A toy brand that sells online wants a remote-control warrior robot for children from six. It should travel across the floor, give the look of walking, raise a blaster in one hand and shoot soft discs from its chest, with lights and sound. The other arm is posed by hand. Buyers judge it from a video and send it back if it arrives broken or stops after a week. It must therefore survive parcel handling, and a child who pushes it along or forces an arm. Reloading needs no tools.

It is a middle-priced toy, 100,000 a year. The maker is a toy moulder with hand assembly. Moulds should open straight, with side slides only where nothing else works. There is no plastic-welding plant.

The brand's handset already exists and sends a 38 kHz infrared code. The robot is used indoors on smooth floors, and must meet EN 71-1 and EN 62115.

| Need | Target or limit |
|---|---|
| Height, to match the brand's other figures | 310 mm, within 10 |
| Width; depth, standing with the arms anywhere | 230 mm; 230 mm at most |
| Mass with cells | 1 kg at most |
| Supply | 6 V from replaceable household cells |
| Travel speed | 0.15 m/s or more |
| Powered arm, hanging to level | 1.5 s at most |
| Discs on board; rate | 10 or more; one a second or faster |
| Disc range, robot on the floor | 2 m |
| Disc energy | 0.08 J at most |
| Obeys the handset from | 5 m |
| Push up or down at the end of either arm | 15 N, no damage |
| Drop on a hard floor | 0.85 m, no sharp edges or loose small parts |

The designer's answer:

**What the brief asks of the machine**

I plan for 850 g with cells, or 8.3 N. The hard cases are a child's hand and a fall, not the robot's own work. Each powered joint within reach therefore needs a way to give, and the shells should hold each other by shape as well as by screws.

**1. Rolling feet that look like walking**

Real walking means shifting the weight over one foot. With the feet 64 mm apart, that takes 0.85 × 9.81 × 0.032 = 0.27 N m at an ankle, three times what a small toy gearbox gives. A rigid body on wheels would be cheapest, but its legs would never move.

I put a motor in each foot and let the legs swing 10 degrees each way. Both feet forward give a slide, opposite directions a turn, and alternate pulses a stride. A parallel link in each leg keeps the sole level. A rocker in the pelvis sends one leg back as the other goes forward, and a spring brings them together again.

Each foot has two 25 mm tyres on an axle planned 32 mm behind the centre of mass, and a 14 mm idler 80 mm ahead of that axle. The heel then needs no skid. The toe skid clears the floor by 1.8 mm, which suits smooth floors only.

**2. One gearbox for four drives**

Feet, arm and disc feed all use a 130-size 6 V motor, a single-start worm on a 22-tooth wheel, and two spur stages. Every spur pair has 40 teeth of module 0.5, so the shafts stay 10 mm apart and one lid fits all four. Only gears, base and output shaft change. I take 1.2 mN m at 8,000 rpm and 35% efficiency.

| Drive | Ratio | Rated output | Needed |
|---|---|---|---|
| Foot | 62 | 0.026 N m | 0.005 N m, for rolling drag of a tenth of the weight |
| Arm crank | 198 | 0.083 N m, or 0.12 at the shoulder in mid-swing | 0.045 N m at the shoulder (65 g at 70 mm) |
| Disc feed | 89 | 0.038 N m | 0.026 N m (2 N spring on a 13 mm throw) |

The worms hold position without power, but they would also lock the wheels when a child pushes the robot. Each foot's output gear therefore drives its axle through sprung teeth, estimated to slip at 0.06 to 0.09 N m. The motor at its current limit gives 0.041, so it never slips them itself.

**3. A blaster arm that never hits a stop**

A gear straight on the shoulder would have to reverse, and would stall at both ends unless sensed there. I use a crank that can always turn the same way. Its 8.5 mm throw rocks a 12 mm lever through 90 degrees, and one leaf switch tells when the arm is down.

The lever drives the arm through three sloping teeth under a spring, which should slip near 0.16 N m. They stand 120 degrees apart, more than the arm's swing, so they can only drop back into their own grooves. Beyond that, a lug on the hub meets ribs in the torso 3 degrees past each end.

The left arm uses the same hub. A rubber pad squeezed against it gives the friction that holds a pose.

**4. Throwing discs with a roller**

A spring plunger would hit whatever a child puts in the slot. A roller and an idler 33 mm apart grip a 35 mm foam ring but not a pencil or a coin. Two driven rollers would need a sixth motor, so one side runs free, which also spins the ring.

The 32 mm roller at 12,000 rpm has a surface speed of π × 0.032 × 200 = 20 m/s. I expect the ring to leave at about 8 m/s.

Twelve rings, 4.5 mm thick, stack 54 mm high in a tube under the head. The head tips back for loading and is the tube's lid. A cam moves a pusher 26 mm. Its fin starts 1.2 mm behind the lowest ring and so carries it 24.8 mm; the roller touches it after 20.9. The channel is 7 mm high, so the second ring still stands 2 mm in the tube and stays behind.

**5. Power that a child can't connect wrongly**

Four AA cells give 6 V and weigh 92 g. They lie crosswise in the back. Ribs beside the plus contacts keep a reversed cell from touching. The door has a tab and a captive M2.5 screw in a brass insert.

Each motor is limited to 0.2 V / 0.36 Ω = 0.56 A. Arm and launcher never run together, so the supply carries 2.5 A at most, below its 2.6 A resettable fuse and 3 A switch.

**6. Shells that lock at the joints**

The skins are 1.6 mm ABS in halves. At waist, knee, elbow and fist, one part has a flanged neck that the next closes round. A pull then loads the flange, not a glue line. Screws sit in wells, and each boss has a spigot that locates the other half.

**How the pieces are made**

- Shells, deck, magazine, gearbox cases and wheels: injection-moulded ABS. Silver parts are sprayed outside only. Openings lean 3.2 degrees where core and cavity shut on each other.
- Lens, crown, visor and muzzle: tinted polycarbonate from polished moulds.
- Gears, worms, hubs, cranks, links and pusher: moulded acetal, which runs on steel with little grease. On itself it wears faster, so worms and gears are greased.
- Slides are kept for bores that cross the draw, such as the head hinge and the worm.
- Axles, crank shafts, and hip, hinge and launch idler pins: cold-headed steel. Steps stop what is pressed on, and knurls grip it.
- Battery contacts: stamped phosphor bronze, nickel-plated.
- Drive tyres: moulded TPE, stretched on. Launch tyre: moulded rubber, glued because of its speed.
- Rings and friction pad: die-cut.
- Springs: coiled steel wire. Three circuit boards: FR4.
- Bought: five motors, cells, switches, lamps, speaker, 38 kHz receiver, plugs, screws and dowel pins.

**Leads**

Eight leads plug into the main board, and no two plugs are alike. The foot leads pass hip and ankle with slack. The muzzle's pair runs through the shoulder hub, and the head's lead passes beside its hinge. The chest lead is folded so that the chest can lie 120 mm away during assembly and repair.

**Order of assembly**

1. Build the four gearboxes.
2. Fit wheels to the foot drives; close legs and feet round them; pin the legs to the pelvis and close it round the rocker.
3. Close the blaster, then the gauntlets, then the shoulders with their hubs.
4. Build the launcher on its deck, and the head.
5. Fit contacts, switch and main board in the rear torso, then right arm, launcher, left arm and legs.
6. Load the rings, pin on the head, plug in the chest and close it with six screws.
7. Fit cells and door.

For service, those six screws open the torso.

**Check against the brief**

- Height: met, 312 mm at the crown.
- Width: met, about 203 mm over the arm bands. Depth: met, about 199 mm with the muzzle at its furthest.
- Mass: 850 g is an estimate; to be weighed.
- Supply: met, four AA cells.
- Speed: met by calculation. The motor turns at 8,000 rpm under 1.2 mN m and stalls at 4 mN m, so at 6 V it runs free at 8,000 / (1 − 1.2 / 4) = 11,400 rpm. Rolling takes only 0.005 / (62 × 0.35) = 0.23 mN m, which costs 660 rpm and leaves 10,700, or 0.23 m/s. The 7,100 rpm for 0.15 m/s last down to 6 × (7,100 + 660) / 11,400 = 4.1 V, about 1 V a cell, when the cells are nearly spent.
- Arm: met, half a crank turn takes 0.74 s at full speed; the controller slows it to about 1 s.
- Discs: met, twelve, at 1.5 a second; the head opens by hand for loading.
- Range: missed by calculation, and the weakest point. A flat throw at 8 m/s from 190 mm up lands after 0.2 s, at 1.6 m, and lift on the spinning ring can't be counted on for the rest. The launcher must tilt to throw about 10 degrees upward, which gives 7.9 m/s × 0.38 s = 3.0 m before air drag, to be confirmed by test; chest slot and head opening have to be laid out again to suit. The model that follows still has the level launcher, which may not stay when it is released.
- Energy: to be tested. A 1 g ring at 8 m/s has 0.032 J.
- Handset at 5 m: to be tested through the tinted crown.
- 15 N on an arm: to be tested. At the muzzle it puts about 150 N on the hub's lug and on the rib that it meets; the stress in both has to be worked out before release.
- Drop: to be tested.
- Parcel handling: not shown. The head's catch lets go at about 4 N, so the packing must hold the head shut; then the packed robot is drop-tested.
- Life beyond a week: not shown. The brand has still to say how many hours of play that means; wear and heat of the worms and wear of the motor brushes must then be worked out and run on test.
- Lights and sound: met, four lamps and a speaker.
- Cost: open until parts, moulds and assembly time are priced at 100,000 a year.
- EN 71-1 and EN 62115: to be tested.

Other trade-offs: under the robot's own weight the tyres slide before the foot clutches slip, as 2.5 N on a foot's tyres × 12.5 mm gives 0.031 N m even at a friction of 1. The clutches act when a child also presses the robot down. Play in the leg links lets the body nod about half a degree. The 73 thread-forming screws cost labour, which is the price of having no welding.

design.py (build123d, millimetres) builds the pieces and their assembly, and ends with product, the parts list, where each made piece names the folder of its shop programs. Its other words: bodies: what moves as one, the first standing still; joins: how the copies of a body hold; joints: a tree, each at 0 in the pose drawn; stops: copies that meet at the end of a range; loops: pins that close a linkage; couples: gears, screws, belts and cables; followers: pushed along until they touch; rolls: how it runs on the floor; springs: their two ends; cables: drawn only; order: each copy with the way it comes from, and how far; show: about six seconds of the product at work; along: threaded on before the wire is fixed; window: a spring in windows of both bodies; bends: pressed aside as the other moves; limbs: a latch, tab or flap that bends as part of its piece; yearly: how many are made in a year; spec: the ratings, loads, sizes and flows of such a product; drives: what moves each axis; tools: tool points with their payload. Part 1 of 4:

FILE: design.py
"""Remote-control warrior robot, 310 high: it rolls and walks on two driven feet, lifts a blaster and fires foam discs from its chest."""

import math
from bisect import bisect
from functools import cache
from itertools import accumulate

from build123d import *

# The handset is left out


def rect(x0, x1, y0, y1, r=0):
    return [(x0, y0, r), (x1, y0, r), (x1, y1, r), (x0, y1, r)]


def polar(r, degrees, about=(0, 0)):
    return about[0] + r * math.cos(math.radians(degrees)), about[1] + r * math.sin(math.radians(degrees))


# ---------------------------------------------------------------- mouldings and screws
WALL, DRAFT = 1.6, 1.0
CORNER, SHUT_OFF = WALL / 2, 3.2  # the radius of hidden inside corners; the lean of an opening's edges, where cavity and core shut on each other
SCREW_D, SCREW_CLEAR, PILOT = 2.3, 2.6, 1.8  # thread-forming pan-head screws, ST2.3
BOSS, WELL, WELL_POST, WEB, SPIGOT = 4.6, 5.2, 7.4, 1.6, 1.0
SEAT = SPIGOT + WEB  # from a seam to the head of its screw
WASHER_HEAD, EAR_THICK = 8, 2.1
SHORT_SCREW, SHORT_PILOT = 6.5, 5.5  # through a board or a wall it bites two diameters deep
BOSS_CORE, PIN_CORE = 1.7, 2.6  # beyond a pilot, and beyond the hole for a 3 mm pin, the core pin tapers on to the wall from this size
PILLAR = (6, 3.6, 8)  # a long boss in the back, cored from outside: across, its bore, and how far short of the tip that ends
WIRE_PADS = 3.6  # pitch of the holes that wires are soldered into

# ---------------------------------------------------------------- legs: side views are (y, z), depths count from the seam down the front of the leg
LEG_X = 32
HIP, ANKLE, HIP_RANGE = (1, 116), (1, 49), 10
LINK_SHIFT = (-18, -7)  # the parallel link keeps the sole level
LINK_TOP, LINK_FOOT = ((p[0] + LINK_SHIFT[0], p[1] + LINK_SHIFT[1]) for p in (HIP, ANKLE))
LINK_PLANE, LINK_STUB, LINK_STUB_END, LINK_PEG, LINK_PLAY = (2.6, 5.6), 6, 2, 4, 0.15  # the stub is so wide at its end, so far past the seam
HIP_PIN, HIP_PIN_HEAD, HIP_PIN_LENGTH, PIN = 5, (7.5, 1.8), 43, 3
HIP_BOSS, HIP_SEAT = (9, 4), 14  # inside the pelvis: across, and how near the seam it ends; short of the straight seat its bore has draft, which the pin's knurl fills
ROCKER_Z, ROCKER_ARM, ROCKER_PEG, ROCKER_JAW, ROCKER_JOURNAL = 102, 13, 7, (3, 7), 5.5  # a jaw: thick and high
STRIDE_SPRING, STRIDE_ARM, ROCKER_TAIL = (4.6, 0.5, 12, 15.5), 15, 1.8  # across, wire, fitted and free length; how far ahead of the rocker's axis
LEG_WIRE, LEG_WIRE_SLOT = (-7.8, 114), (5, 8.8)  # the plug of a foot passes it
THIGH_DEPTH, KNEE_Z, KNOB = 13, 84, (12, 17.5)
THIGH = [(-33, KNEE_Z + 0.1), (-34.5, 94, 20), (-34, 106, 20), (-30, 116.5, 8), (-18, 121, 10), (3, 124, 8), (10, 118, 6), (9, 108, 6), (6.5, 98, 6), (2.5, 92.5, 6), (2, KNEE_Z + 0.1)]
THIGH_STRAP = [(-35, 84.3), (-36.5, 91), (-35.7, 93.5), (-35.7, 96), (-37, 97.5), (-37, 103), (-35.2, 105), (-35, 109), (-34, 111), (-31.5, 117), (-28, 117), (-31, 105), (-31, 84.3)]
THIGH_BANDS = [rect(-40, 10, 89.5, 92), rect(-40, -9, 105.5, 108)]
THIGH_PANEL = [(-29, 93), (-29, 104.5), (-10, 104.5), (-19, 93)]
THIGH_POCKET = [(-34.6, 109), (-31.2, 117.7), (-26, 117.7), (-26, 109)]
THIGH_VENTS = [(-16 + 2 * k, -2, 94.5 + 2.6 * k) for k in range(4)]  # from y, to y, z
THIGH_NECK, THIGH_NECK_DEPTH = (-27, -2), 9.5
THIGH_SCREWS = [(-27.5, 99), (-6, 95)]
SHIN_ROWS = [(38, -28.5, 15.5), (51, -31.5, 15.7), (64, -37.5, 16.5), (77, -40.5, 17.2), (90, -39.5, 17.2)]  # z, front, depth
SHIN_BACK, SHIN_STEP, SHIN_RIDGE = 4.5, 0.8, rect(-50, -23, 50.8, 53.4)
SHIN_PLATES = [[(-50, 66), (-29, 65.5, 12), (10, 80), (10, KNEE_Z), (-50, KNEE_Z)], [(-50, 58), (-27, 57.5, 12), (10, 73), (10, 82), (-50, 82)],
               [(-50, 43), (-22, 42, 3), (-6, 55, 20), (10, 69), (10, 80), (-50, 80)]]
HEEL, HEEL_DEPTH = [(-25, 41), (-11, 33.5, 8), (9, 33.5, 6), (12, 46, 8), (9, 58, 6), (-2, 66), (-25, 66)], 13
ANKLE_BOSS, ANKLE_ROLL = (13, 25), ((-27, 45.5), 9, 18)
SHIN_SCREWS = [(-8, 62), (4, 38.5)]
ANKLE_HUB, ANKLE_RIBS, ANKLE_RIB_DEPTH = (7.4, 5), (-4.5, -12), 10.2  # the lug of a foot: its hub across and half long; where its two ribs stand, and how deep
SOLE_Z, DECK_Z = 3, 21.5
FOOT_PLANS = {True: [(-67.4, -9), (-63.5, 17, 25), (-52, 32, 20), (-34, 41.5, 18), (-12, 41.5, 18), (9, 27.5, 20), (44, 20.8, 8), (51.5, 14, 5), (53, -9)],
              False: [(-67.4, -9), (-63.5, 17, 8), (-58, 24, 6), (-38, 26.5, 30), (8, 26.5, 30), (44, 20.8, 8), (51.5, 14, 5), (53, -9)]}  # outer and inner half, (y, depth)
TOE, TOE_DEPTH = [(-80, 10), (-80, 29.5), (-30, 29.5), (-30, 10)], 10.5
FOOT_HEEL, FOOT_HEEL_DEPTH = [(10, 10), (60, 10), (60, 16), (36, 28), (10, 28)], 20.2
COLLAR, COLLAR_Z = [(-39, -9), (-38, 12, 10), (-26, 22, 18), (9, 22, 14), (33, 13.8, 4), (34, -9)], 34.6
FOOT_ARCH, ARCH_DEPTH = [(-46, 12), (-45, 22.5, 3), (-39, 29, 7), (-18, 28, 30), (0, 20.5), (0, 12)], {True: 30, False: 24}
INSTEP = [(0, [(-61, 24), (-61, 28.5), (-39, 41), (-34, 41), (-34, 24)]), (15, [(-45, 24.3), (-45, 28.2), (-39, 31), (-34.3, 31), (-34.3, 24.3)])]
INSTEP_RIDGE = [(-63.5, 27.5), (-63, 30), (-39, 43), (-36, 43), (-36, 39), (-58, 27.5)]
INSTEP_TONGUE = [(0, [(-37.5, 33), (-36, 45), (-33, 45), (-33, 33)]), (6, [(-37.3, 33.2), (-35.8, 44.5), (-33.2, 44.5), (-33.2, 33.2)]), (13, [(-37.1, 33.4), (-36.8, 35), (-33.4, 35), (-33.4, 33.4)])]
FOOT_RIBS = [[(-47 + 4.6 * k, 4.5), (-44 + 4 * k, 17 - 4.4 * k, 2.5), (2, 17 - 4.4 * k)] for k in range(3)]
TOE_SKID, TOE_SKID_DEPTH = [(-65, 3.6), (-61.5, 1.8), (-59.5, 1.8), (-57.9, 3.6)], 8  # ramped at both ends; the sole behind it clears the floor by 2.8
FOOT_SCREWS = [(-56, 23.5), (-39, 29.2), (47, 14, 3)]
TYRE, WHEEL_RIM, WHEEL_WIDTH, WHEEL_AT = 25, 19, 6, 11.8
AXLE, IDLER, IDLER_D = (30, TYRE / 2), (-50, 7), 14  # the axle lies 32 behind the centre of mass, so the heel needs no skid
PELVIS_DEPTH, WAIST_Z = 18.5, 125
PELVIS = [(-39, 124.8), (-39, 111), (-33.5, 107), (-30, 98), (-19, 92, 6), (10, 92.5, 6), (19, 104, 6), (19, 124.8)]
PELVIS_PLATE = [(0, [(-49.5, 124.7), (-40.5, 107.5), (-32.5, 107), (-32.5, 124.7)]), (14.5, [(-49.1, 124.4), (-40.2, 107.9), (-32.8, 107.4), (-32.8, 124.4)]),
                (21, [(-43, 124.2), (-40.5, 112), (-36, 111), (-36, 124.2)])]
PELVIS_CHIN = [(0, [(-40.1, 107.7), (-31.8, 99.8), (-31.5, 96), (-24, 96), (-24, 112), (-38, 112)]), (9.8, [(-39.8, 107.7), (-31.6, 100), (-31.3, 96.2), (-24.2, 96.2), (-24.2, 111.8), (-37.8, 111.8)]),
               (14, [(-39.5, 107.8), (-31.5, 106), (-30, 104), (-24.4, 104), (-24.4, 111.6), (-37.6, 111.6)])]
PELVIS_WEDGE = [(-37, 110.6), (-37, 107.2), (-30.9, 99.3), (-25, 99.3), (-25, 110.6)]
PELVIS_NECK, PELVIS_NECK_DEPTH = (-20, 14), 12
PELVIS_SCREWS = [(-36.5, 119, 5), (13.3, 112, 4)]  # a driver reaches them past the thigh

# ---------------------------------------------------------------- the gearbox of all four geared drives: a worm and two spur stages
MODULE, BACKLASH, CENTRES = 0.5, 0.14, 10
PROFILE_SHIFT = {10: 0.3, 30: -0.3}  # by the number of teeth
WHEEL_TEETH, WORM_PITCH_D, WORM_TURNS = 22, 5, 5
FOOT_TEETH, FEED_TEETH, ARM_TEETH = (17, 23, 13, 27), (17, 23, 10, 30), (10, 30, 10, 30)  # 62, 89 and 198 to 1
SHAFT, SHAFT_END, SHAFT_SEAT, GEAR_PIN = 3, 2.6, 3.6, 2  # each step of a shaft stops what is pressed on it, and each knurl passes freely through what sits beyond it
OUTPUT_GEAR, JOURNALS = (-1.8, 2.6), 6.2  # the faces of an output gear; the lid's journal ends this far from the seam
SLIP_TEETH, SLIP_SPRING, SLIP_COLLAR = (6, 3.6, 5.4, 0.5), (5.6, 0.7, 5.6, 7), (6, 5.1)  # teeth: count, from and to radius, high; spring: across, wire, fitted and free length; collar: across, face
MOTOR_CAN, MOTOR_SHAFT = (20, 15, 25), (2, 9.5)  # 130-size motor: across, across its flats, long; its shaft
MOTOR_AT, WORM_AT = (26.6, (WHEEL_TEETH * MODULE + WORM_PITCH_D) / 2 + 0.05), 2
CASE_U, CASE_V, CASE_DEPTH, CASE_WALL = (-9.7, 53), (-9.7, 17.1), 11.4, 1.2
CASE = [(CASE_U[0], CASE_V[0], 9.6), (CASE_U[1], CASE_V[0], 2), (CASE_U[1], CASE_V[1], 2), (2, CASE_V[1], 4), (CASE_U[0], 4.5, 9)]
CASE_EDGE = 1.5  # the radius of its outside edge
CASE_SCREWS = [(11, 12.5), (41, -5.1)]  # the pegs of a foot enter their wells, clear of the tyres
SHAFT_LENGTH, CRANK_FACE, CRANK_HUB = 25, 14.8, 3.2

# ---------------------------------------------------------------- arms: side views are (along the arm, up), from the shoulder axis
SHOULDER_Z, ARM_PLATE_X, ARM_X = 197, 64.1, 79  # the seam of the shoulder shell; the seam of gauntlet and blaster
RIGHT_ARM_POSE, LEFT_ARM_POSE = -78, -9.5  # degrees above level
ARM_RANGE = (-90, 0)
SHOULDER_R, RING_WIDTH, RING_PADS = 42.8, 8.5, 9
SHOULDER_DOME = [(SHOULDER_R, -9), (SHOULDER_R - 0.5, 11, 12), (30, 26, 36), (0, 37.5, 48)]
FOREARM_V, ELBOW = -23.5, 44.2
UPPER_ARM = [(-18, 9, 25), (0, 16.5, 33), (16, 19.3, 36.5), (33, 19.5, 36), (50, 19, 34.5)]  # along, half width, depth
ARM_BANDS, BAND_SLANT = (9, 12.2, 15.4), 14
WRIST_NECK = (9, 7)  # half its height and width
ARM_SCREWS, ARM_SEAM = [polar(33, 50), polar(33, 150), polar(33, 262)], 13
CUFF = [(44.2, 19.1, -1.4), (45.6, 20.2, 0), (52, 20, 0), (53, 18.3, -2), (70, 16, -4), (70.6, 17.2, -3), (73, 17.2, -3), (73.6, 15.5, -4.6), (79, 13, -7)]  # along, half height, depth below the cuff's
CUFF_DEPTH, FIST_DEPTH = {True: 21, False: 15.6}, {True: 16.5, False: 13.5}
PALM_TOP = -8
PALM = [(73, -35, 5), (82, -41, 8), (94, -39.5, 3), (97, PALM_TOP, 3), (78, PALM_TOP, 5), (73, -14, 4)]
FIST = {True: [(85, -9), (86, 17, 2), (94, 17, 7), (102.5, 7, 7), (103.5, -9)], False: [(85, -9), (86, 15, 2), (97, 15, 6), (102.5, 7, 5), (103.5, -9)]}  # a finger from above, (along, depth)
FINGERS = [(-12.6, 0.2), (-20.9, 0.8), (-29.2, 0), (-37.5, -1)]  # height, how far it stands forward
FINGER, THUMB = 8.6, ((81.5, -14.3), (88, -19.5), 10.5)
HAND_PLATE = [(76.5, -32, 2), (85, -36, 2), (85, -13.5, 2), (76.5, -16, 2)]
GAUNTLET_STUDS = [(58.5, FOREARM_V + 6), (58.5, FOREARM_V - 6)]
GAUNTLET_SCREWS = [(58, FOREARM_V - 6, 3), (80.5, -30)]
GRIP = (81, 92, 4.6)
BLASTER_V, BLASTER_DEPTH = 26, 9.5
BLASTER = [(50, 12, 1), (50, 29, 2), (62, 34.5, 3), (116, 34.5, 3), (123, 33, 1), (123, 19, 1), (116, 15, 3), (100, 9, 3), (62, 7, 3)]
FOREGRIP = [(94, 6, 2), (114, 8, 3), (120, 17, 2), (94, 17)]
REAR_SIGHT, FRONT_SIGHT = [(61, 31), (62.5, 41), (69, 41), (70, 31)], [(106, 31), (107, 39), (112, 39), (113, 31)]
CARRY_HANDLE, HANDLE_FOOT = [(69, 39.6), (86, 39.6, 3), (92, 33)], [(87, 32), (89.5, 39), (92, 39), (95, 32)]
BLASTER_LENS, BLASTER_PANELS = ((97, BLASTER_V), 16.4, 14), [rect(54, 85, 24, 30, 1.5), rect(64, 86, 12, 20, 3.5), rect(108, 120, 25.5, 30, 1)]
BLASTER_STUDS = [(110, 21), (117, 21.5), (68, 16), (82, 16)]
BLASTER_SCREWS = [(57, 17.5), (104, 14.5)]
MUZZLE, MUZZLE_SEAT, MUZZLE_RING = (10.5, 135), 121.2, (16, 125.2)
JOURNAL, HUB_FLANGE, HUB_LENGTH, HUB_LUG = 30, 37, 3.4, (225, 22, 4)  # the lug's angle, reach and width
OVERRUN = 3  # degrees from each end of the right arm's swing to its stop
STOP_RIB = 3.5  # the thickness of an arm's stop at the back wall; its draft leaves 2.8 under the lug
FRICTION_PAD, PAD_FACE = (10, 5, 2), (JOURNAL - 0.3) / 2 - 0.9  # wide, deep and thick; it is drawn as far into the left hub as it is squeezed
HUB_SCREWS, HUB_WIRE = [polar(11, HUB_LUG[0] + turn) for turn in (90, -90)], polar(11, HUB_LUG[0])
HUB_WIRE_SLOT = (3.8, 5.2)  # the plug of the muzzle passes it
CLUTCH_TEETH = (3, 4.2, 8.2, 0.9)  # count, from and to radius, high: 120 degrees apart, more than the arm's whole swing, so they only ever drop back into their own grooves
CLUTCH_SHAFT, CLUTCH_SPRING = 5, (7, 0.8, 10, 14)  # the spring: across, wire, fitted and free length
LEVER_R, LEVER_PIN_END, ARM_CRANK_Z, CRANK_PIN = 12, 5.2, 226, 4.6
ARM_CRANK_R = LEVER_R * math.sin(math.radians(45))
ARM_LINK = math.sqrt((ARM_CRANK_Z - SHOULDER_Z) ** 2 - ARM_CRANK_R**2)
LEVER_ANGLE = 45 + math.degrees(math.asin(ARM_CRANK_R / (ARM_CRANK_Z - SHOULDER_Z)))
ARM_GEARBOX_X, LEAF_SWITCH_AT = -36.8, (16.4, 14)  # the crank's lobe keeps away from the root of the leaf
ARM_EARS, ARM_EAR_DEPTH = [(57.5, 17), (-13, 14)], -5.7  # beyond the motor and beyond the crank: along the gearbox, and behind the shaft; from its seam
LEAF_BLOCK, CRANK_LOBE = 3.4, 4.4  # the lobe presses the leaf 1.3; it shuts at 1
LEAF_HALF, LEAF_RIB = 3.5, (1.4, 2, 1.3)  # from the switch's screw to three sides of its block; the rib that it lies against: thick, high, and its end behind the screw

# ---------------------------------------------------------------- head: front views are (x, z), depths count from the seam through the ears
HEAD_Z, BROW_Z = 250, 293
SKULL = {True: [(248, 30.5, 42, 3), (257, 31, 41.5, 2.9), (266, 31.5, 38.5, 2.6), (275, 31.5, 36, 2.4), (284, 31, 34.5, 2.3), (291, 29.6, 31.6, 2.2), (297, 27, 27.5, 2.05)],
         False: [(248, 30.5, 35, 2.6), (257, 31, 35.5, 2.5), (266, 31.5, 35.5, 2.4), (275, 31.5, 35, 2.3), (284, 31, 34, 2.2), (291, 29.6, 32, 2.1), (297, 27, 29, 2.05)]}  # z, half width, depth, fullness
JAW = [(249, 1.5), (255, 1.5), (255.7, 0.6), (262.5, 1.0), (263.3, 1.9), (270.2, 1.9), (271.4, -0.8)]  # z, how far the bands stand off the skull
BROW = [(283.2, -0.8), (284.2, 1.7), (287.5, 1.8), (291, 0.8), (292, -0.8)]
CHEEK, VISOR = [(18, 245), (18, 267, 9), (45, 268), (45, 245)], rect(-28.2, 28.2, 271.8, 282.8, 3.5)
VISOR_STRIP = (270, 284.6, 9)  # bottom, top, depth of its ends
EAR_Z, EAR, EAR_SEAT, EAR_PEG = 281, (16, 7.5), (20, 33.7), 4.5
CROWN = [(0, 0, 25.6), (4.5, 0.1, 25.3), (9, 0.5, 24.4), (13.5, 1.3, 22), (17.4, 2.4, 17.2), (20, 3.6, 10.4), (21.2, 4.6, 3)]  # height, centre y, radius
CROWN_KEY = 3
HOSE_Z, HOSE_R, HOSE_BASE, HOSE_RIB, HOSE_PEG = 258.5, 7, 16, 4.5, 3
HOSE_PATH = [(-26, 34), (-18, 37.5), (-9, 39.6), (0, 40.2), (10, 39.3), (19, 36), (27, 29.5)]  # y, outer x
HELMET_SCREWS = [(19, 265, 19), (-19, 265, 19)]
VISOR_FRAME = (rect(24, 30.4, 270.4, 284.8), 1.4)  # round each end of the window, and how far it stands off the skull
HEAD_OPENING = {True: [(26.8, -9), (24.8, 25, 12), (14, 37, 12)], False: [(26.8, -9), (25.3, 17, 12), (14, 30, 12)]}
CATCH_Y, CATCH_ROOT, CATCH_ARM, CATCH_HEIGHT, CATCH_BARB, CATCH_BEND = -24.2, 19, 2, 5, (0.9, 245.25), 3.5
HINGE, HINGE_LUGS, HINGE_PIN, HEAD_RANGE, HEAD_WIRE = (41, 253.5), (7.3, 11.8), (3, 24), 100, 16
HINGE_R, HINGE_BORE = 3.3, HINGE_PIN[0] - 0.04  # the knuckle, which grips the knurl of the pin
TIE_AT, TIE_WAY = (14.5, 25, 257.5), (-0.3, -0.9, 0.25)  # on the head's lead, which it keeps from being pulled out
HEAD_BOARD, HEAD_BOARD_DEPTH, HEAD_BOARD_SCREWS = [(13.5, 266.5), (13.5, 290.5), (7, 292), (7, 301)], 16, [(9.5, 287.2), (-9.5, 287.2)]
EYES, RECEIVER_AT, HEAD_PADS = [(10, 277), (-10, 277)], (0, 297), [(WIRE_PADS * (k - 1.5), 270) for k in range(4)]

# ---------------------------------------------------------------- torso: front views are (x, z), depths count from the seam through the shoulders
TORSO_X = 61
BARREL = [(0, 131, 249, 68.3, 3.7, 3.5), (20, 132, 249, 66.5, 3.7, 3.2), (35, 136, 248, 63.5, 3.7, 2.75), (46, 140, 246.5, 59, 3.5, 2.45), (54, 145, 244.5, 53.5, 3.1, 2.25),
          (59, 150, 243, 47, 2.6, 2.15), (64, 153, 241.5, 42, 2.2, 2.1)]  # x, bottom, top, depth, fullness below and above
BACK = [52, 51.5, 50, 48, 46.5, 44.5, 42]  # depths of the same rows behind
WAIST = {True: [(46.4, -9), (45.4, 37, 1), (22, 45.5), (0, 45.6)], False: [(46.4, -9), (45.4, 37, 4), (30, 41.5), (0, 41.6)]}
BELT_Z, WAIST_TOP, WAIST_FLARE = 136, 156, 7
BELT_STRAP, STRAP_AT, STRAP_YAW = rect(25, 44.2, 128.4, 135.4), (34, 131.9, 42.5), 20
FLANK = [(137, 0), (137.4, 25, 14), (146, 36.5, 6), (152.5, 36.5), (152.9, 0)]  # the panel under each shoulder, (z, depth)
SHOULDER_COLLAR, COLLAR_LIFT = [(48.5, 72), (48.5, 57), (41, 47), (0, 47)], 2.3
SHOULDER_FIN = [(0, [(36, 240), (39, 255, 3), (48, 256, 5), (52, 240)]), (10, [(36.3, 239), (39.3, 254, 3), (47.8, 254.8, 5), (51.6, 239)]), (30, [(38, 230), (40, 240, 2.5), (47, 240, 4), (50, 230)])]
BELLY = [(15.3, 125.2), (20.5, 146), (0, 146)]
BELT_WELLS = [(22.6, 133.5), (-22.6, 133.5)]
TORSO_SCREWS = [(way * x, z, past) for x, z, past in ((30, 240.5, 26), (39.3, 146.5, 32)) for way in (1, -1)]
SHIELD = [(48.4, 207), (53.5, 195, 60), (58.2, 176, 30), (57, 158, 12), (45, 149, 14), (27, 150, 14), (12, 141.5, 14), (0, 141.5)]
KEY_PANEL = [(29, 177.3), (15, 174.2, 60), (0, 173.4)], [(30, 156.5), (22, 153, 12), (11, 145, 14), (0, 145)]
SLOT, SLOT_FRAME = (22.5, 186.9, 195.2), (27, 183.2, 198, 70)
LENS_AT, LENS_PITCH, LENS, LENS_RIM = (0, 218.5, 69.5), 8, 34, 40
GRILLE_AT, GRILLE_YAW, GRILLE, SLATS = (43, 168.5, 61.3), 17, 35, 10
ROSETTE_AT, ROSETTE_YAW = (37, 193.5, 62.6), 17
TAB_AT, TAB_TURN, TAB_YAW = (45, 212, 58.4), 28, 32
TAB, TAB_WIDTH = [(-11, 0), (-11, 1.8), (2.5, 5.6), (11, 3.4), (11, 0)], 7.2
KEYS = [(10 * k, 162.3 + 0.35 * k * k) for k in range(-2, 3)]
KEY, START_KEY, KEY_SEAT, KEY_TOP, KEY_TRAVEL = (7.4, 11, 2.4), ((0, 150.3), 10.4), 60, 68.6, 0.3
KEY_GAP = 0.3  # under the stem, so that no key presses its switch by itself
BACKPACK, BACK_DEPTH, NECK_BLOCK = (37, 143, 216), 56.6, (20, 224, 249.1, 48)  # half width, bottom, top and depth
BAY_Z, BAY_HALF, BAY_FLOOR, CELL, CELL_PITCH = 179, 28.3, 41.6, (14.3, 50.3), 15  # four AA cells (IEC LR6)
CELLS_Z = [BAY_Z + CELL_PITCH * (k - 1.5) for k in range(4)]
CONTACT, CONTACT_X, CONTACT_HEIGHT, CONTACT_TAG, CONTACT_BARB, CONTACT_EAR = 0.5, 27.5, 11, (3, 4.6), 0.1, 5
CONTACT_FOOT = (5, 0.7)  # a contact stands on so wide a foot, and beyond it clears the round of the bay's floor by so much
CONTACTS = [(1, CELLS_Z[0]), (1, CELLS_Z[3]), (1, BAY_Z), (-1, BAY_Z - CELL_PITCH), (-1, BAY_Z + CELL_PITCH)]  # side as seen from behind, height: two ends, three bridges
CELL_SPRING = (4.6, 0.5, 2 * CONTACT_X - CELL[1], 8)  # across, wire, fitted and free length
DOOR_SCREW, DOOR_BOSS, DOOR_TAB = (32.3, BAY_Z), 2.4, -3.5  # the door's thickness under its screw; its tab, from the middle of the bay
CAPTIVE_SCREW, NUT, NUT_SEAT = (2.5, 10, 3.6, 1.8), (3.5, 3), 52  # M2.5 as DIN 7964: across, long, its thread, its waist; M2.5 heat-set insert: its bore, long
SWITCH_AT, SWITCH_SEAT, SWITCH_HOLES, SWITCH_TRAVEL = (0, 131.3), 33.5, 7.6, 3
SWITCH_SPOTS = [(way * SWITCH_HOLES, SWITCH_AT[1]) for way in (1, -1)]
BOARD, MAIN_BOARD, MAIN_BOARD_Y = 1.6, (34, 137.5, 179.5), 34  # half width, bottom, top
MAIN_BOARD_SCREWS = [(x, z) for x in (24, -24) for z in (171.5, 150.5)]
JST = {"PH": (2, 1.95, (-2.8, 1.7), 6, 8.5, 2), "XH": (2.5, 2.45, (-3.4, 2.35), 7, 9.8, 3), "ZH": (1.5, 1.5, (-2.2, 1.3), 4.5, 6.2, 1)}  # pitch, end, sides, height of socket and of plug, amperes
SOCKETS = {"muzzle": (-29, 141.5, 0, "ZH", 2), "right foot": (-21.5, 141.5, 0, "PH", 3), "battery": (-12.5, 141.5, 0, "XH", 2), "left foot": (-4.5, 141.5, 0, "PH", 2), "chest": (7.6, 141.5, 0, "PH", 7),
           "launcher": (23.7, 141.5, 0, "PH", 6), "head": (30.4, 151, -90, "PH", 4), "arm": (-30.4, 158, 90, "PH", 5)}
KEY_PADS = [(17.4 + WIRE_PADS * k, 171.5) for k in range(2)]
KEY_BOARD, KEY_BOARD_DEPTH, KEY_BOARD_SCREWS = [(10, 145), (18, 148), (25, 156), (25, 175)], 54, [(12.5, 152), (-12.5, 152)]
SPEAKER, SPEAKER_DEPTH, CHEST_LAMP_DEPTH = (27, 5), 53, 62

# ---------------------------------------------------------------- disc launcher: plans are (x, y)
DISC, DISCS = (35, 12, 4.5), 12  # EVA foam rings: across, hole, thick; a full stack ends 8 under the lid
DECK, CHANNEL, TRACK, MAGAZINE_BORE, MAGAZINE_OUTER = 188, 7, 35.6, 36.6, 40.2
NIP, ROLLER_Y, IDLER_PIN = 33, -29, 14
ROLLER, ROLLER_RIM, LAUNCH_RPM = 32, 29, 12000
LAUNCH_AT, LAUNCH_IDLER_AT = ((NIP + ROLLER) / 2, ROLLER_Y), (-(NIP + IDLER_D) / 2, ROLLER_Y)
DECK_PLAN = [(22, -62.5), (28, -54), (28, -48.2), (51.7, -48.2, 18), (51.7, -9.8, 18), (26, -9.8), (26, 12), (29, 16), (29, 39.6), (-24, 39.6), (-24, -9), (-31, -18, 3), (-31, -42, 3), (-25, -48), (-22, -62.5)]
COVER_PLAN = [(22, -62.5), (28, -54), (28, -48.2), (51.7, -48.2, 18), (51.7, -9.8, 18), (26, -9.8), (26, 14, 4), (14, 24, 6), (-14, 24, 6), (-24, 12, 4), (-24, -9), (-31, -18, 3), (-31, -42, 3), (-25, -48), (-22, -62.5)]
COVER_SCREWS, DECK_SCREWS = [(-21.4, -16), (22.6, 6), (24.2, -50)], [(24, 202), (24, 208.5)]
CAM_AT, CAM_THROW, CAM_PIN, FEED_GEARBOX_Z, FEED_EARS = (0, 7), 13, 6, 164.1, [(18.5, -14), (-21.8, -35.6)]
PUSHER_Z, PUSHER_FIN, PUSHER_GUIDES = 182.2, (18.7, 37.7, 3), [(7, -17), (-7, -17)]
RETURN_SPRING, SPRING_X, SPRING_EYE, SPRING_TONGUE = (5, 0.4, 31, 27), -18.5, 1.4, (3.2, 1.8)  # across, wire, fitted and free length; the tongues that its hooks go through: wide, thick
SPRING_ENDS, SPRING_Z = (33.5 - RETURN_SPRING[2], 33.5), PUSHER_Z + SPRING_TONGUE[1] / 2
FEED_SWITCH_AT, CAM_LOBE = (21.8, 22, 176.5), (15.5, -118, 3)  # the lobe leaves the leaf as the pusher comes home: its radius, its angle from the cam's pin, its round
DECK_ROOT = 0.6  # the round at the root of its walls and posts
MOTOR_HOOK, HOOK_END = (4.4, 1.5, 0.7), -WALL - MOTOR_CAN[2] - 0.05  # wide at its barb, thick, barb; the barb's face, from the deck


# ---------------------------------------------------------------- solids that the pieces are built from
# Every moulding is drawn with its mould opening along Z. "w" moves all faces of a solid inward, which gives the room inside a shell.


def outline(points, inset=0.0, z=0.0, least=0.0):
    """A closed wire through corners (x, y) or (x, y, radius), moved in by inset. least: no corner is sharper than this radius."""
    if sum(a[0] * b[1] - b[0] * a[1] for a, b in zip(points, [*points[1:], points[0]])) < 0:
        points = points[::-1]
    spots = [Vector(p[0], p[1], z) for p in points]
    ways = [(b - a).normalized() for a, b in zip(spots, [*spots[1:], spots[0]])]
    corners = []
    for k, point in enumerate(points):
        a, b = ways[k - 1], ways[k]
        turn = math.atan2(a.cross(b).Z, a.dot(b))
        inward = Vector(-a.Y - b.Y, a.X + b.X).normalized()
        spot = spots[k] + inward * (inset / math.cos(turn / 2))
        radius = max(point[2] - math.copysign(1, turn) * inset, 0.3, least) if len(point) > 2 and point[2] else least
        reach, rise = radius * abs(math.tan(turn / 2)), math.copysign(radius / math.cos(turn / 2) - radius, turn)
        corners.append((spot - a * reach, spot + inward * rise, spot + b * reach))
    edges = []
    for (start, middle, end), following in zip(corners, [*corners[1:], corners[0]]):
        if (end - start).length > 1e-6:
            edges.append(Edge.make_three_point_arc(start, middle, end))
        edges.append(Edge.make_line(end, following[0]))
    return Wire(edges)


def both(points):
    """The whole outline from its half at x > 0."""
    return [*points, *((-p[0], *p[1:]) for p in points[::-1] if p[0])]


def bar(a, b, width):
    """The outline of a strip from a to b with round ends."""
    angle = math.degrees(math.atan2(b[1] - a[1], b[0] - a[0]))
    return [(*polar(width / math.sqrt(2), angle + turn, end), 0.48 * width) for end, turn in ((a, 135), (a, 225), (b, -45), (b, 45))]


def loft(wires, ruled=True):
    return Solid.make_loft(list(wires), ruled)


def pad(points, z1, z0=0.0, w=0.0, bevel=0.0, draft=DRAFT):
    """A drafted prism that has this outline at z0 and narrows toward z1, with a bevel round its top. The room under a wide bevel has round corners."""
    way, slope = math.copysign(1, z1 - z0), math.tan(math.radians(draft))
    levels = [(-1 if w > 0 else 0, 0), *([(abs(z1 - z0) - bevel - 0.6 * w, 0)] if bevel else []), (abs(z1 - z0) - w, max(bevel - 0.4 * w, 0.01) if bevel else 0)]
    room = w == WALL and bevel >= 1.5
    solid = loft(outline(points, w + h * slope + edge, z0 + way * h, room * (CORNER + 0.2)) for h, edge in levels)
    return solid.fillet(CORNER, [edge for edge in solid.edges() if abs((edge @ 0 - edge @ 1).Z) < 1e-4 and (edge @ 0).Z > z0]) if room else solid


def plate(points, z0, z1):
    """A prism without draft: walls up to 3 mm, and stamped or routed sheet."""
    return Solid.extrude(Face(outline(points, 0, z0)), (0, 0, z1 - z0))


def turned(profile, at=(0, 0), w=None):
    """A solid of revolution about Z from corners (r, z) or (r, z, radius). With w, the profile runs from the rim at its base to the axis."""
    face = Face(outline(profile)) if w is None else (Face(outline(both(profile), w)) & Face(outline(rect(0, 200, -1 if w > 0 else 0, 200)))).faces()[0]
    return Solid.revolve(face.rotate(Axis.X, 90), 360, Axis.Z).translate((*at, 0))


def post(at, d, z0, z1, draft=0.6, lead=0.0):
    """A round boss, peg or hole: d across at z1, wider toward z0 by its draft, with a lead-in at z1."""
    way, root = math.copysign(1, z1 - z0), d / 2 + abs(z1 - z0) * math.tan(math.radians(draft))
    tip = [(d / 2, z1 - way * abs(lead)), (d / 2 - lead, z1)] if lead else [(d / 2, z1)]
    return turned([(0, z0), (root, z0), *tip, (0, z1)], at)


def rod(d, a, b):
    """A plain cylinder from the point a to the point b."""
    a, b = Vector(a), Vector(b)
    return Solid.make_cylinder(d / 2, (b - a).length, Plane(a, z_dir=b - a))


def brick(x0, x1, y0, y1, z0, z1):
    return Solid.make_box(x1 - x0, y1 - y0, z1 - z0, Plane((x0, y0, z0)))


def dome(at, d, z0, z1):
    """A cap of a sphere, d across at z0, with its top at z1."""
    r, h = d / 2, z1 - z0
    ball = (r * r + h * h) / (2 * h)
    half = math.atan2(r, ball - h) / 2
    arc = Edge.make_three_point_arc((r, 0, z0), (ball * math.sin(half), 0, z1 - ball * (1 - math.cos(half))), (0, 0, z1))
    return Solid.revolve(Face(Wire([arc, Edge.make_line((0, 0, z1), (0, 0, z0)), Edge.make_line((0, 0, z0), (r, 0, z0))])), 360, Axis.Z).translate((*at, 0))


def upright(levels, w=0.0, ruled=True):
    """A solid along Y through plan outlines (x, z): levels of (y, outline, inset). A pad cuts it to its side view."""
    return loft((Plane.XZ * outline(points, inset + w, -(y - w * (k >= len(levels) - 2) * ruled)) for k, (y, points, inset) in enumerate(levels)), ruled)


def faceted(levels, w=0.0):
    """A solid along Z through side views: levels of (z, outline)."""
    return loft(outline(points, w, z - (w if k else 1) * (w > 0)) for k, (z, points) in enumerate(levels))


def arch(x, y0, y1, height, n0=2.0, n1=None, base=0.0):
    """A half section across X at x, from y0 to y1 and so high; n0, n1: how full it is at each side, 2 an ellipse, 4 nearly square. Its sides lean in by the draft."""
    y, half, high = (y0 + y1) / 2, (y1 - y0) / 2, height - base
    lean, fine = math.tan(math.radians(2 * DRAFT)) * high, []
    for k in range(401):
        t, n = k * math.pi / 400, (n1 or n0) if k < 200 else n0
        rise = abs(math.sin(t)) ** (2 / n) if 0 < k < 400 else 0
        fine.append(Vector(x, y + (half - lean * rise) * math.copysign(abs(math.cos(t)) ** (2 / n), math.cos(t)), base + high * rise))
    run = [0, *accumulate((b - a).length for a, b in zip(fine, fine[1:]))]
    spots = [(bisect(run, s := run[-1] * k / 14) - 1, s) for k in range(1, 14)]
    points = [fine[0], *(fine[i] + (fine[i + 1] - fine[i]) * ((s - run[i]) / (run[i + 1] - run[i])) for i, s in spots), fine[-1]]
    ways = [Vector(0, -lean, way * high).normalized() * (run[-1] / 14) for way in (1, -1)]
    return Wire([Edge.make_spline(points, ways, parameters=list(range(15)), scale=False), Edge.make_line(fine[-1], fine[0])])


def even(rows, count):
    """Rows at even steps, on curves that pass through the given ones and never overshoot them."""
    steps = [math.hypot(b[0] - a[0], max(abs(v - u) for u, v in zip(a[1:4], b[1:4]))) for a, b in zip(rows, rows[1:])]
    rates = [[(v - u) / h for u, v in zip(a, b)] for a, b, h in zip(rows, rows[1:], steps)]
    slopes = [rates[0], *([2 * p * q / (p + q) if p * q > 0 else 0 for p, q in zip(a, b)] for a, b in zip(rates, rates[1:])), rates[-1]]
    out = []
    for i in range(count):
        s, k = i * sum(steps) / (count - 1), 0
        while k < len(steps) - 1 and s > steps[k]:
            s, k = s - steps[k], k + 1
        t, h = s / steps[k], steps[k]
        out.append([(1 + 2 * t) * (1 - t) ** 2 * a + t * (1 - t) ** 2 * h * p + t * t * (3 - 2 * t) * b + t * t * (t - 1) * h * q for a, b, p, q in zip(rows[k], rows[k + 1], slopes[k], slopes[k + 1])])
    return out


def hull(rows, w=0.0, smooth=0, ends=None):
    """Half a sculpted body along X through rows (x, y0, y1, height, n): creased at each row, or flowing through so many sections.
    ends: 1 where the room inside stops a wall short of that end, -1 where it runs out through it."""
    rows = even(rows, smooth) if smooth else [list(r) for r in rows]
    if w:
        near = [(rows[max(k - 1, 0)], rows[min(k + 1, len(rows) - 1)]) for k in range(len(rows))]
        grow = lambda a, b, i: w * min(math.hypot(1, (b[i] - a[i]) / (b[0] - a[0])), 2.2) if smooth else w
        rows = [[r[0], r[1] + grow(a, b, 1), r[2] - grow(a, b, 2), r[3] - grow(a, b, 3), *r[4:]] for r, (a, b) in zip(rows, near)]
        if ends:
            rows[0][0], rows[-1][0] = rows[0][0] + ends[0] * w, rows[-1][0] - ends[1] * w
    return loft((arch(*r, base=-1 if w > 0 else 0) for r in rows), not smooth)


def union(*solids):
    return solids[0].fuse(*solids[1:]) if len(solids) > 1 else solids[0]


def sharp_edges(solid, where, inside=False, turn=53):
    """Its outside edges, or its inside corners, that turn by more than this angle and whose middles pass this test."""
    solid, sides = solid.solid(), {}
    for face in solid.faces():
        for edge in face.edges():
            if where(edge @ 0.5):
                sides.setdefault(edge, []).append(face.normal_at(edge @ 0.5))
    return [edge for edge, (a, *b) in sides.items() if b and a.get_angle(b[0]) > turn and solid.is_inside(edge @ 0.5 + (a - b[0]) * 0.05) == inside]


def eased(solid, r, where):
    """The solid with these outside edges rounded. Cut out as a room, it leaves round inside corners."""
    return solid.solid().fillet(r, sharp_edges(solid, where))


def softened(solid, w):
    """As the room of a shell, the solid has all its creases rounded."""
    return solid.solid().fillet(CORNER, sharp_edges(solid, lambda at: at.Z > 0, turn=37)) if w == WALL else solid


def trough(points, z1, z0=0.0, w=0.0):
    """The way through a neck. The corners of its floor are round, and its sides lean, as the core runs out through it and shuts on the cavity."""
    return eased(pad(points, z1, z0, w, draft=SHUT_OFF), CORNER, lambda at: at.Z > z1 - w - 0.1)


def rooted(solid, z, r=CORNER):
    """A wall or post that stands on the level z, with a round at its root."""
    floor = brick(-200, 200, -200, 200, *sorted((z, z + math.copysign(1, z - solid.center().Z))))
    whole = (solid + floor).solid()
    return whole.fillet(r, [edge for edge in whole.edges() if abs(edge.center().Z - z) < 1e-4 and edge.center().length < 200]) - floor


def lean(height):
    """How far a shut-off face leans over this height."""
    return height * math.tan(math.radians(SHUT_OFF))


def half_round(d, z0, z1):
    """Half a hole along Z, over y = 0, whose sides run out at the lean of a shut-off."""
    r = d / 2
    side = r / math.cos(math.radians(SHUT_OFF))
    return plate(both([(side + lean(1), -1), (side - lean(r), r, r - 0.1)]), z0, z1)


def under(solid, plane):
    """What lies behind the plane."""
    return solid & (plane * brick(-200, 200, -200, 200, -300, 0))


def flipped(solid):
    """The other hand."""
    return solid.mirror(Plane.XY)


def pair(solid):
    """The solid and its mirror image at -x."""
    return [solid, solid.mirror(Plane.YZ)]


def facing(at, yaw=0.0, pitch=0.0):
    """A plane at this point whose Z is turned from the mould's toward +x by yaw and toward +y by pitch."""
    return Plane(Pos(*at) * Rot(0, yaw, 0) * Rot(-pitch, 0, 0))


def strip(points, width):
    """The outline of a band along a line through corners (x, y, radius)."""
    spots = [Vector(*p[:2]) for p in points]
    ways = [(b - a).normalized() for a, b in zip(spots, spots[1:])]
    sides = {1: [], -1: []}
    for point, spot, a, b in zip(points, spots, [ways[0], *ways], [*ways, ways[-1]]):
        turn = math.atan2(a.cross(b).Z, a.dot(b))
        for side, corners in sides.items():
            place = spot + Vector(-a.Y - b.Y, a.X + b.X).normalized() * (side * width / 2 / math.cos(turn / 2))
            corners.append((place.X, place.Y, point[2] - side * math.copysign(width / 2, turn) if len(point) > 2 and point[2] else 0))
    return [*sides[1], *sides[-1][::-1]]


# A screwed seam: the head sits in a well of one half, and the boss of the other half has a spigot that enters it.
# Where a boss would be too long to core, a third number after the screw's place says how far the well's post reaches past the seam to meet it.


def meeting(spots):
    return [((x, y), sum(past)) for x, y, *past in spots]


def well_posts(spots, top=80, draft=0.6):
    return [post((0, 0), WELL_POST, top, -past or -2, draft).rotate(Axis.Z, 90 * (past > 0)).translate((*at, 0)) for at, past in meeting(spots)]


def post_ends(spots, draft=0.6):
    """What the posts of the wells have beyond the seam."""
    return well_posts([(*at, past) for at, past in meeting(spots) if past], 1, draft)


def wells(spots, top=80, seam=0.0):
    """What is cored out of the half that takes the heads."""
    slope = math.tan(math.radians(0.6))
    profile = lambda z: [(0, z - 2), (BOSS / 2 + 0.1, z - 2), (BOSS / 2 + 0.1, z + SPIGOT), (SCREW_CLEAR / 2, z + SPIGOT), (SCREW_CLEAR / 2, z + SEAT), (WELL / 2, z + SEAT), (WELL / 2 + (top - z - SEAT) * slope, top), (0, top)]
    return [turned(profile(seam - past), at) for at, past in meeting(spots)]


def core_pin(at, d, z0, z1):
    """A drafted core that is d across at z0."""
    return post(at, d - 2 * abs(z1 - z0) * math.tan(math.radians(0.55)), z0, z1, 0.55)


def bosses(spots, tip=0.0, top=70):
    """Tubes, cored from the tip to the wall."""
    way = math.copysign(1, top - tip)
    return [post(at, BOSS, top, tip + past, 0.55) - core_pin(at, BOSS_CORE, tip + past - way, top + way) for at, past in meeting(spots)]


def pillars(spots, tip=0.0):
    return [post(at, PILLAR[0], 80, tip, 0.55) for at in spots]


def pillar_cores(spots, tip=0.0, grow=0.0):
    return [post(at, PILLAR[1] + 2 * grow, 80, tip + PILLAR[2] - grow, 0.55) for at in spots]


def trunnion(at, d, tip):
    """The boss for one end of a 3 mm pin, cored to the wall."""
    return post(at, d, 50, tip) - core_pin(at, PIN_CORE, 0, 51)


def spigots(spots, seam=0.0):
    return [post(at, BOSS - 0.2, seam + past + 0.5, seam + past - SPIGOT, lead=0.3) for at, past in meeting(spots)]


def pilots(spots, mouth=-SPIGOT, depth=7.4, way=1):
    """Cored holes for the thread-forming screws, each with a lead-in."""
    r = PILOT / 2
    profile = lambda z: [(0, z - way), (r + 0.25, z - way), (r + 0.25, z), (r, z + way * 0.35), (r - depth * 0.01, z + way * depth), (0, z + way * depth)]
    return [turned(profile(mouth + past), at) for at, past in meeting(spots)]


def gear(teeth, z0, z1):
    """A spur gear of module MODULE with a tooth on +X, thinned for backlash."""
    pitch, angle, shift = MODULE * teeth / 2, math.radians(20), MODULE * PROFILE_SHIFT.get(teeth, 0)
    base, tip, root = pitch * math.cos(angle), pitch + shift + MODULE * (1 if teeth > 13 else 0.85), pitch + shift - 1.25 * MODULE
    half = lambda r: math.degrees((math.pi * MODULE + 4 * shift * math.tan(angle) - BACKLASH) / (4 * pitch) + math.tan(angle) - angle - math.tan(a := math.acos(min(base / r, 1))) + a)
    foot, edges = max(base, root), []
    for k in range(teeth):
        spot = lambda r, side, step=0: (*polar(r, 360 * (k + step) / teeth + side * half(max(r, foot))), z0)
        flank = lambda side: [spot(r, side) for r in (foot, (foot + tip) / 2, tip)][::-side]
        edges += [Edge.make_line(spot(root, -1), spot(foot, -1))] if foot > root else []
        edges += [Edge.make_three_point_arc(*flank(-1)), Edge.make_line(spot(tip, -1), spot(tip, 1)), Edge.make_three_point_arc(*flank(1))]
        edges += [Edge.make_line(spot(foot, 1), spot(root, 1))] if foot > root else []
        edges.append(Edge.make_line(spot(root, 1), spot(root, -1, 1)))
    return Solid.extrude(Face(Wire(edges)), (0, 0, z1 - z0))


# ---------------------------------------------------------------- legs


def arc_slot(at, d, about, degrees, z0, z1):
    """A slot for a peg d across that swings so far each way about a pivot."""
    r, angle = math.dist(at, about), math.degrees(math.atan2(at[1] - about[1], at[0] - about[0]))
    with BuildSketch(Plane.XY.offset(z0)) as slot:
        SlotArc(Edge.make_three_point_arc(*(polar(r, angle + turn, about) for turn in (-degrees, 0, degrees))), d)
    return Solid.extrude(slot.sketch.face(), (0, 0, z1 - z0))


def wire_slot(z0, z1):
    """The way of a foot's lead from thigh to pelvis."""
    (y, z), (wide, high) = LEG_WIRE, LEG_WIRE_SLOT
    return plate(rect(y - wide / 2, y + wide / 2, z - high / 2, z + high / 2, 1.2), z0, z1)


@cache
def thigh_form(w):
    y0, y1 = THIGH_NECK
    neck = rect(y0, y1, KNEE_Z - 4 - 2 * w, KNEE_Z + 5)
    return union(pad(THIGH, THIGH_DEPTH, w=w, bevel=3), trough(neck, THIGH_NECK_DEPTH, w=w) if w else pad(neck, THIGH_NECK_DEPTH, draft=SHUT_OFF))


def thigh_mouth():
    return trough(rect(THIGH_NECK[0] + WALL + 0.2, THIGH_NECK[1] - WALL - 0.2, 70, KNEE_Z + 4), THIGH_NECK_DEPTH - WALL - 0.1, -1)


@cache
def thigh_half(outer):
    y0, y1 = THIGH_NECK
    hub = post(HIP, HIP_PIN + 3.6, 20, 7)
    with BuildPart() as thigh:
        add(thigh_form(0))
        add(pad(rect(y0 - 2, y1 + 2, KNEE_Z - 4.2, KNEE_Z - WALL - 0.15), THIGH_NECK_DEPTH + 2))  # the flange that the shin closes round
        add(pad(THIGH_STRAP, 3.5))
        add([pad(band, THIGH_DEPTH + (0.6 if outer else -0.3)) & pad(THIGH, THIGH_DEPTH, w=-0.9, bevel=3) for band in THIGH_BANDS])
        if outer:
            add(pad(THIGH_PANEL, THIGH_DEPTH + 1, THIGH_DEPTH - 1, bevel=0.7))
            add(pad(THIGH_POCKET, 11.5, bevel=1))
            add([pad(rect(a, b, z - 0.6, z + 0.6), THIGH_DEPTH + 0.6, THIGH_DEPTH - 1) for a, b, z in THIGH_VENTS])
            add(post(HIP, KNOB[0], THIGH_DEPTH - 4, KNOB[1], lead=0.7))
            add(thigh_form(WALL).cut(hub, *bosses(THIGH_SCREWS)), mode=Mode.SUBTRACT)
            add(spigots(THIGH_SCREWS))
            add([*pilots(THIGH_SCREWS), rod(HIP_PIN_HEAD[0] + 0.4, (*HIP, KNOB[1] - 2), (*HIP, 30))], mode=Mode.SUBTRACT)
        else:
            guide = pad(rect(LINK_TOP[0] - 4, LINK_TOP[0] + 4, 96, 97.7), LINK_PLANE[1] + 0.2, 20)
            peg, tip = (HIP[0], ROCKER_Z), LEG_X - ROCKER_ARM + 2.5
            root = [pad(bar(peg, (peg[0] + 6, peg[1]), ROCKER_PEG), 6, 20, draft=0.55), pad(strip([peg, THIGH_SCREWS[1]], 1.4), 6.5, 20, draft=0.55)]  # it ties the peg to the back wall and a screw
            add(post(peg, ROCKER_PEG - 0.1, THIGH_DEPTH - 5, tip, 0.5, lead=0.5))
            add(thigh_form(WALL).cut(hub, guide, *root, *well_posts(THIGH_SCREWS)), mode=Mode.SUBTRACT)
            add([*wells(THIGH_SCREWS), wire_slot(9, 20), post(peg, ROCKER_PEG - 3.4, 5, tip - WALL)], mode=Mode.SUBTRACT)
            add(arc_slot(LINK_TOP, LINK_STUB + 0.9, HIP, HIP_RANGE + 1, 9, 20), mode=Mode.SUBTRACT)
        add([thigh_mouth(), post(HIP, HIP_PIN + 0.2, 25, 6)], mode=Mode.SUBTRACT)
    return thigh.part


def shin_skin(inset):
    plan = lambda front, depth: [(front - 0.5, -9), (front + 0.4, 7, 20), (front + 9.5, depth, 0), (SHIN_BACK - 1, depth - 2.5, 5), (SHIN_BACK, -9)]
    return upright([(z, plan(front, depth), 0) for z, front, depth in SHIN_ROWS], inset, ruled=False)


@cache
def shin_form(w, outer):
    plates = [softened(shin_skin(w + k * SHIN_STEP) & pad(view, 25, w=w), w) for k, view in enumerate(SHIN_PLATES)]
    at, d, depth = ANKLE_ROLL
    roll = post(at, d - 2 * w, -1 * (w > 0), depth - w, lead=1.2 - 0.5 * w)
    boss = [post(ANKLE, ANKLE_BOSS[0] - 2 * w, 8, ANKLE_BOSS[1] - w, 4, lead=0.8 - 0.3 * w)] if outer else []
    return union(*plates, pad(HEEL, HEEL_DEPTH, w=w, bevel=1.5), roll, *boss)


def shin_mouths():
    knee, ankle = rect(THIGH_NECK[0] - 0.2, THIGH_NECK[1] + 0.2, KNEE_Z - 6, 95), rect(-23.9, -0.2, 32.6, 46)
    return [pad(knee, THIGH_NECK_DEPTH + 0.15, -1, draft=SHUT_OFF), pad(ankle, ANKLE_RIB_DEPTH + 0.4, -1, draft=SHUT_OFF), pad(rect(-26.5, -21, 43.6, 47.8), 11.2, -1)]

@cache
def shin_half(outer):
    bearing, (roll, d, depth) = trunnion(ANKLE, 5.6, ANKLE_HUB[1] + 0.2), ANKLE_ROLL
    with BuildPart() as shin:
        add(shin_form(0, outer))
        add(shin_skin(SHIN_STEP / 2) & pad(SHIN_RIDGE, 25))
        if outer:
            ribs = [pad(rect(ANKLE[0] - 0.6, ANKLE[0] + 0.6, ANKLE[1] + way * 2, ANKLE[1] + way * 8), HEEL_DEPTH - 1, 26, draft=0.55) for way in (1, -1)]
            add(shin_form(WALL, outer).cut(bearing, *ribs, *bosses(SHIN_SCREWS)), mode=Mode.SUBTRACT)
            add(spigots(SHIN_SCREWS))
            add(pilots(SHIN_SCREWS), mode=Mode.SUBTRACT)
        else:
            guide = pad(rect(LINK_FOOT[0] - 4, LINK_FOOT[0] + 4, 54, 55.7), LINK_PLANE[1] + 0.2, 20)
            add(shin_form(WALL, outer).cut(post(ANKLE, 5.6, 30, ANKLE_HUB[1] + 0.2), guide, *well_posts(SHIN_SCREWS)), mode=Mode.SUBTRACT)
            add([*wells(SHIN_SCREWS), post(ANKLE, 4.4, 20, HEEL_DEPTH - 1.3)], mode=Mode.SUBTRACT)
        add([*shin_mouths(), post(ANKLE, PIN + 0.05, 4, 10.2), post(roll, d - 4, depth + 1, depth - 0.5, 20)], mode=Mode.SUBTRACT)
    return shin.part


@cache
def foot_form(w, outer):
    plan, cut = FOOT_PLANS[outer], lambda view, depth, bevel=0.0: pad(view, depth, w=w, bevel=bevel)
    deck = upright([(SOLE_Z - 1, plan, 1.8), (SOLE_Z + 2.5, plan, 0), (DECK_Z - 3, plan, 0), (DECK_Z + 1, plan, 3.6)], w) & cut(rect(-80, 60, SOLE_Z, DECK_Z), 50)
    tall = upright([(8, plan, 0), (40, plan, 0)], w)
    collar = upright([(12, COLLAR, 0), (COLLAR_Z - 3, COLLAR, 0), (COLLAR_Z + 1, COLLAR, 3.4)], w) & cut(rect(-80, 60, 14, COLLAR_Z), 50)
    blocks = (deck, tall & cut(TOE, TOE_DEPTH, 1.2), tall & cut(FOOT_HEEL, FOOT_HEEL_DEPTH, 1.2), collar, faceted(INSTEP, w))
    return union(*(softened(block, w) for block in blocks), cut(FOOT_ARCH, ARCH_DEPTH[outer], 2))


def foot_mouths():
    """The way in for the shin, and the windows in the sole for gearbox, wheels and idler."""
    ways = [(rect(-28.9, 15.9, 30.5, 40), HEEL_DEPTH + 1), (rect(AXLE[0] - CASE_U[1] - 0.85, AXLE[0] + 11.5, 0, 7), CASE_DEPTH + 0.2),
            (rect(AXLE[0] - 11.9, AXLE[0] + 11.9, -0.4, 7.6), WHEEL_AT + WHEEL_WIDTH + 0.8), (rect(IDLER[0] - 7.8, IDLER[0] + 7.8, 0, 7), WHEEL_WIDTH / 2 + 0.3)]
    return [pad(view, depth, -1, draft=SHUT_OFF) for view, depth in ways]


@cache
def foot_half(outer):
    pegs = [(AXLE[0] - u, AXLE[1] + v) for u, v in CASE_SCREWS]  # they enter the screw wells of the gearbox
    peg = turned([(0, CASE_DEPTH - 2), (WELL / 2 - 0.4, CASE_DEPTH - 2), (WELL / 2 - 0.05, CASE_DEPTH - 1.6), (WELL / 2 - 0.03, CASE_DEPTH + 0.1), (3.3, CASE_DEPTH + 0.1), (3.7, 50), (0, 50)])
    cross = peg & pad(both([(1, -5), (1, -1), (5, -1), (5, 1), (1, 1), (1, 5)]), CASE_DEPTH - 3, 51, draft=0.55)
    (toe_y, toe_z), (instep_y, instep_z), (heel_y, heel_z, past) = FOOT_SCREWS
    ties = [pad(rect(heel_y + 1.5, heel_y + 8, heel_z - 1.8, heel_z + 1.8), past + 0.2 if outer else -2, 30, draft=0.55), pad(rect(toe_y - 1.8, toe_y + 1.8, toe_z + 1.5, toe_z + 6), -2, 30, draft=0.55)]
    with BuildPart() as foot:
        add(foot_form(0, outer))
        add([pad(INSTEP_RIDGE, 4.5, bevel=0.8), faceted(INSTEP_TONGUE), pad(TOE_SKID, TOE_SKID_DEPTH)])
        if outer:
            proud = upright([(0, FOOT_PLANS[True], -1.4), (30, FOOT_PLANS[True], -1.4)])
            add([proud & pad(strip(rib, 3), 46, 28) for rib in FOOT_RIBS])
        else:
            add(post_ends(FOOT_SCREWS))
        inside = bosses(FOOT_SCREWS) if outer else [*well_posts(FOOT_SCREWS), pad(rect(instep_y + 1.6, instep_y + 4.4, instep_z + 0.4, instep_z + 4.6), -2, 30, draft=0.55)]
        add(foot_form(WALL, outer).cut(*inside, *ties, *(cross.translate((*at, 0)) for at in pegs), trunnion(IDLER, 5.4, WHEEL_WIDTH / 2 + 0.3)), mode=Mode.SUBTRACT)
        if outer:
            add(spigots(FOOT_SCREWS))
        add([*foot_mouths(), *(pilots(FOOT_SCREWS) if outer else wells(FOOT_SCREWS))], mode=Mode.SUBTRACT)
        add(post(IDLER, PIN + 0.05, 2, 10.2), mode=Mode.SUBTRACT)
    return foot.part


@cache
def pelvis_form(w):
    y0, y1 = PELVIS_NECK
    neck = (trough if w else pad)(rect(y0, y1, 118, WAIST_Z + 4 + 2.4 * w), PELVIS_NECK_DEPTH, w=w)
    return union(pad(PELVIS, PELVIS_DEPTH, w=w, bevel=2), faceted(PELVIS_PLATE, w), faceted(PELVIS_CHIN, w), pad(PELVIS_WEDGE, PELVIS_DEPTH - 0.7, w=w, bevel=0.8), neck)


def pelvis_mouth():
    return trough(rect(PELVIS_NECK[0] + WALL + 0.2, PELVIS_NECK[1] - WALL - 0.2, 121, 140), PELVIS_NECK_DEPTH - WALL - 0.1, -1)


@cache
def pelvis_half(heads):
    y0, y1 = PELVIS_NECK
    (boss, foot), (across, _, fitted, _), y = HIP_BOSS, STRIDE_SPRING, HIP[0] - STRIDE_ARM
    shelves = lambda at, half, near, far: [pad(rect(at - half, at + half, ROCKER_Z + way * near, ROCKER_Z + way * far), -1, 20, draft=0.55) for way in (1, -1)]
    bearings = shelves(HIP[0], 7, ROCKER_JAW[1] / 2 + 0.5, ROCKER_JAW[1] / 2 + 2.5)
    seats = shelves(y, across / 2 + 0.6, ROCKER_TAIL / 2 + 0.2, across / 2 + 1.4)  # for an end of the stride spring; the rocker's tail swings between them
    web = pad(rect(HIP[0] - 0.7, HIP[0] + 0.7, ROCKER_Z + ROCKER_JAW[1] / 2 + 1.5, WAIST_Z), foot + 0.5, 20, draft=0.55)  # it takes a sideways push on the leg
    (front_y, front_z, _), (rear_y, rear_z, _) = PELVIS_SCREWS
    ties = [pad(view, -2, 25, draft=0.55) for view in (rect(front_y - 2.5, front_y + 2.5, front_z + 2, WAIST_Z), rect(rear_y + 2, rear_y + 6, rear_z - 2.5, rear_z + 2.5))]
    with BuildPart() as pelvis:
        add(pelvis_form(0))
        add(pad(rect(y0 - 3, y1 + 3, WAIST_Z + WALL + 0.45, WAIST_Z + 4.2), PELVIS_NECK_DEPTH + 3))  # the flange that the torso closes round
        add(post(LINK_TOP, LINK_STUB, PELVIS_DEPTH - 1, LEG_X + LINK_STUB_END, lead=0.5))
        add(post(HIP, HIP_PIN + 5, PELVIS_DEPTH - 1, PELVIS_DEPTH + 0.3))
        if heads:
            add(post_ends(PELVIS_SCREWS, 1.2))
        inside = [*well_posts(PELVIS_SCREWS, 30, 1.2), *ties] if heads else bosses(PELVIS_SCREWS)
        add(pelvis_form(WALL).cut(*inside, *bearings, *seats, web, post(HIP, boss, 25, foot)), mode=Mode.SUBTRACT)
        if not heads:
            add(spigots(PELVIS_SCREWS))
        add([pelvis_mouth(), *(wells(PELVIS_SCREWS) if heads else pilots(PELVIS_SCREWS))], mode=Mode.SUBTRACT)
        add([bore(HIP_PIN - 0.06, foot, PELVIS_DEPTH + 0.3, HIP), post(HIP, HIP_PIN - 0.06, foot - 0.5, HIP_SEAT, 0.51), wire_slot(12, 25), post(LINK_TOP, LINK_STUB - 3.2, 14, LEG_X)], mode=Mode.SUBTRACT)
        add([rod(ROCKER_JOURNAL + 0.3, (HIP[0], ROCKER_Z - 6.2, 0), (HIP[0], ROCKER_Z + 6.2, 0)), post((y, ROCKER_Z), across + 0.4, -1, fitted / 2)], mode=Mode.SUBTRACT)
        add(arc_slot((HIP[0], ROCKER_Z), ROCKER_PEG + 0.4, HIP, HIP_RANGE - 0.7, PELVIS_DEPTH - WALL - 0.01, 25), mode=Mode.SUBTRACT)  # its ends stop the stride
    return pelvis.part


def make_left_thigh_outer():
    return thigh_half(True)


def make_left_thigh_inner():
    return flipped(thigh_half(False))
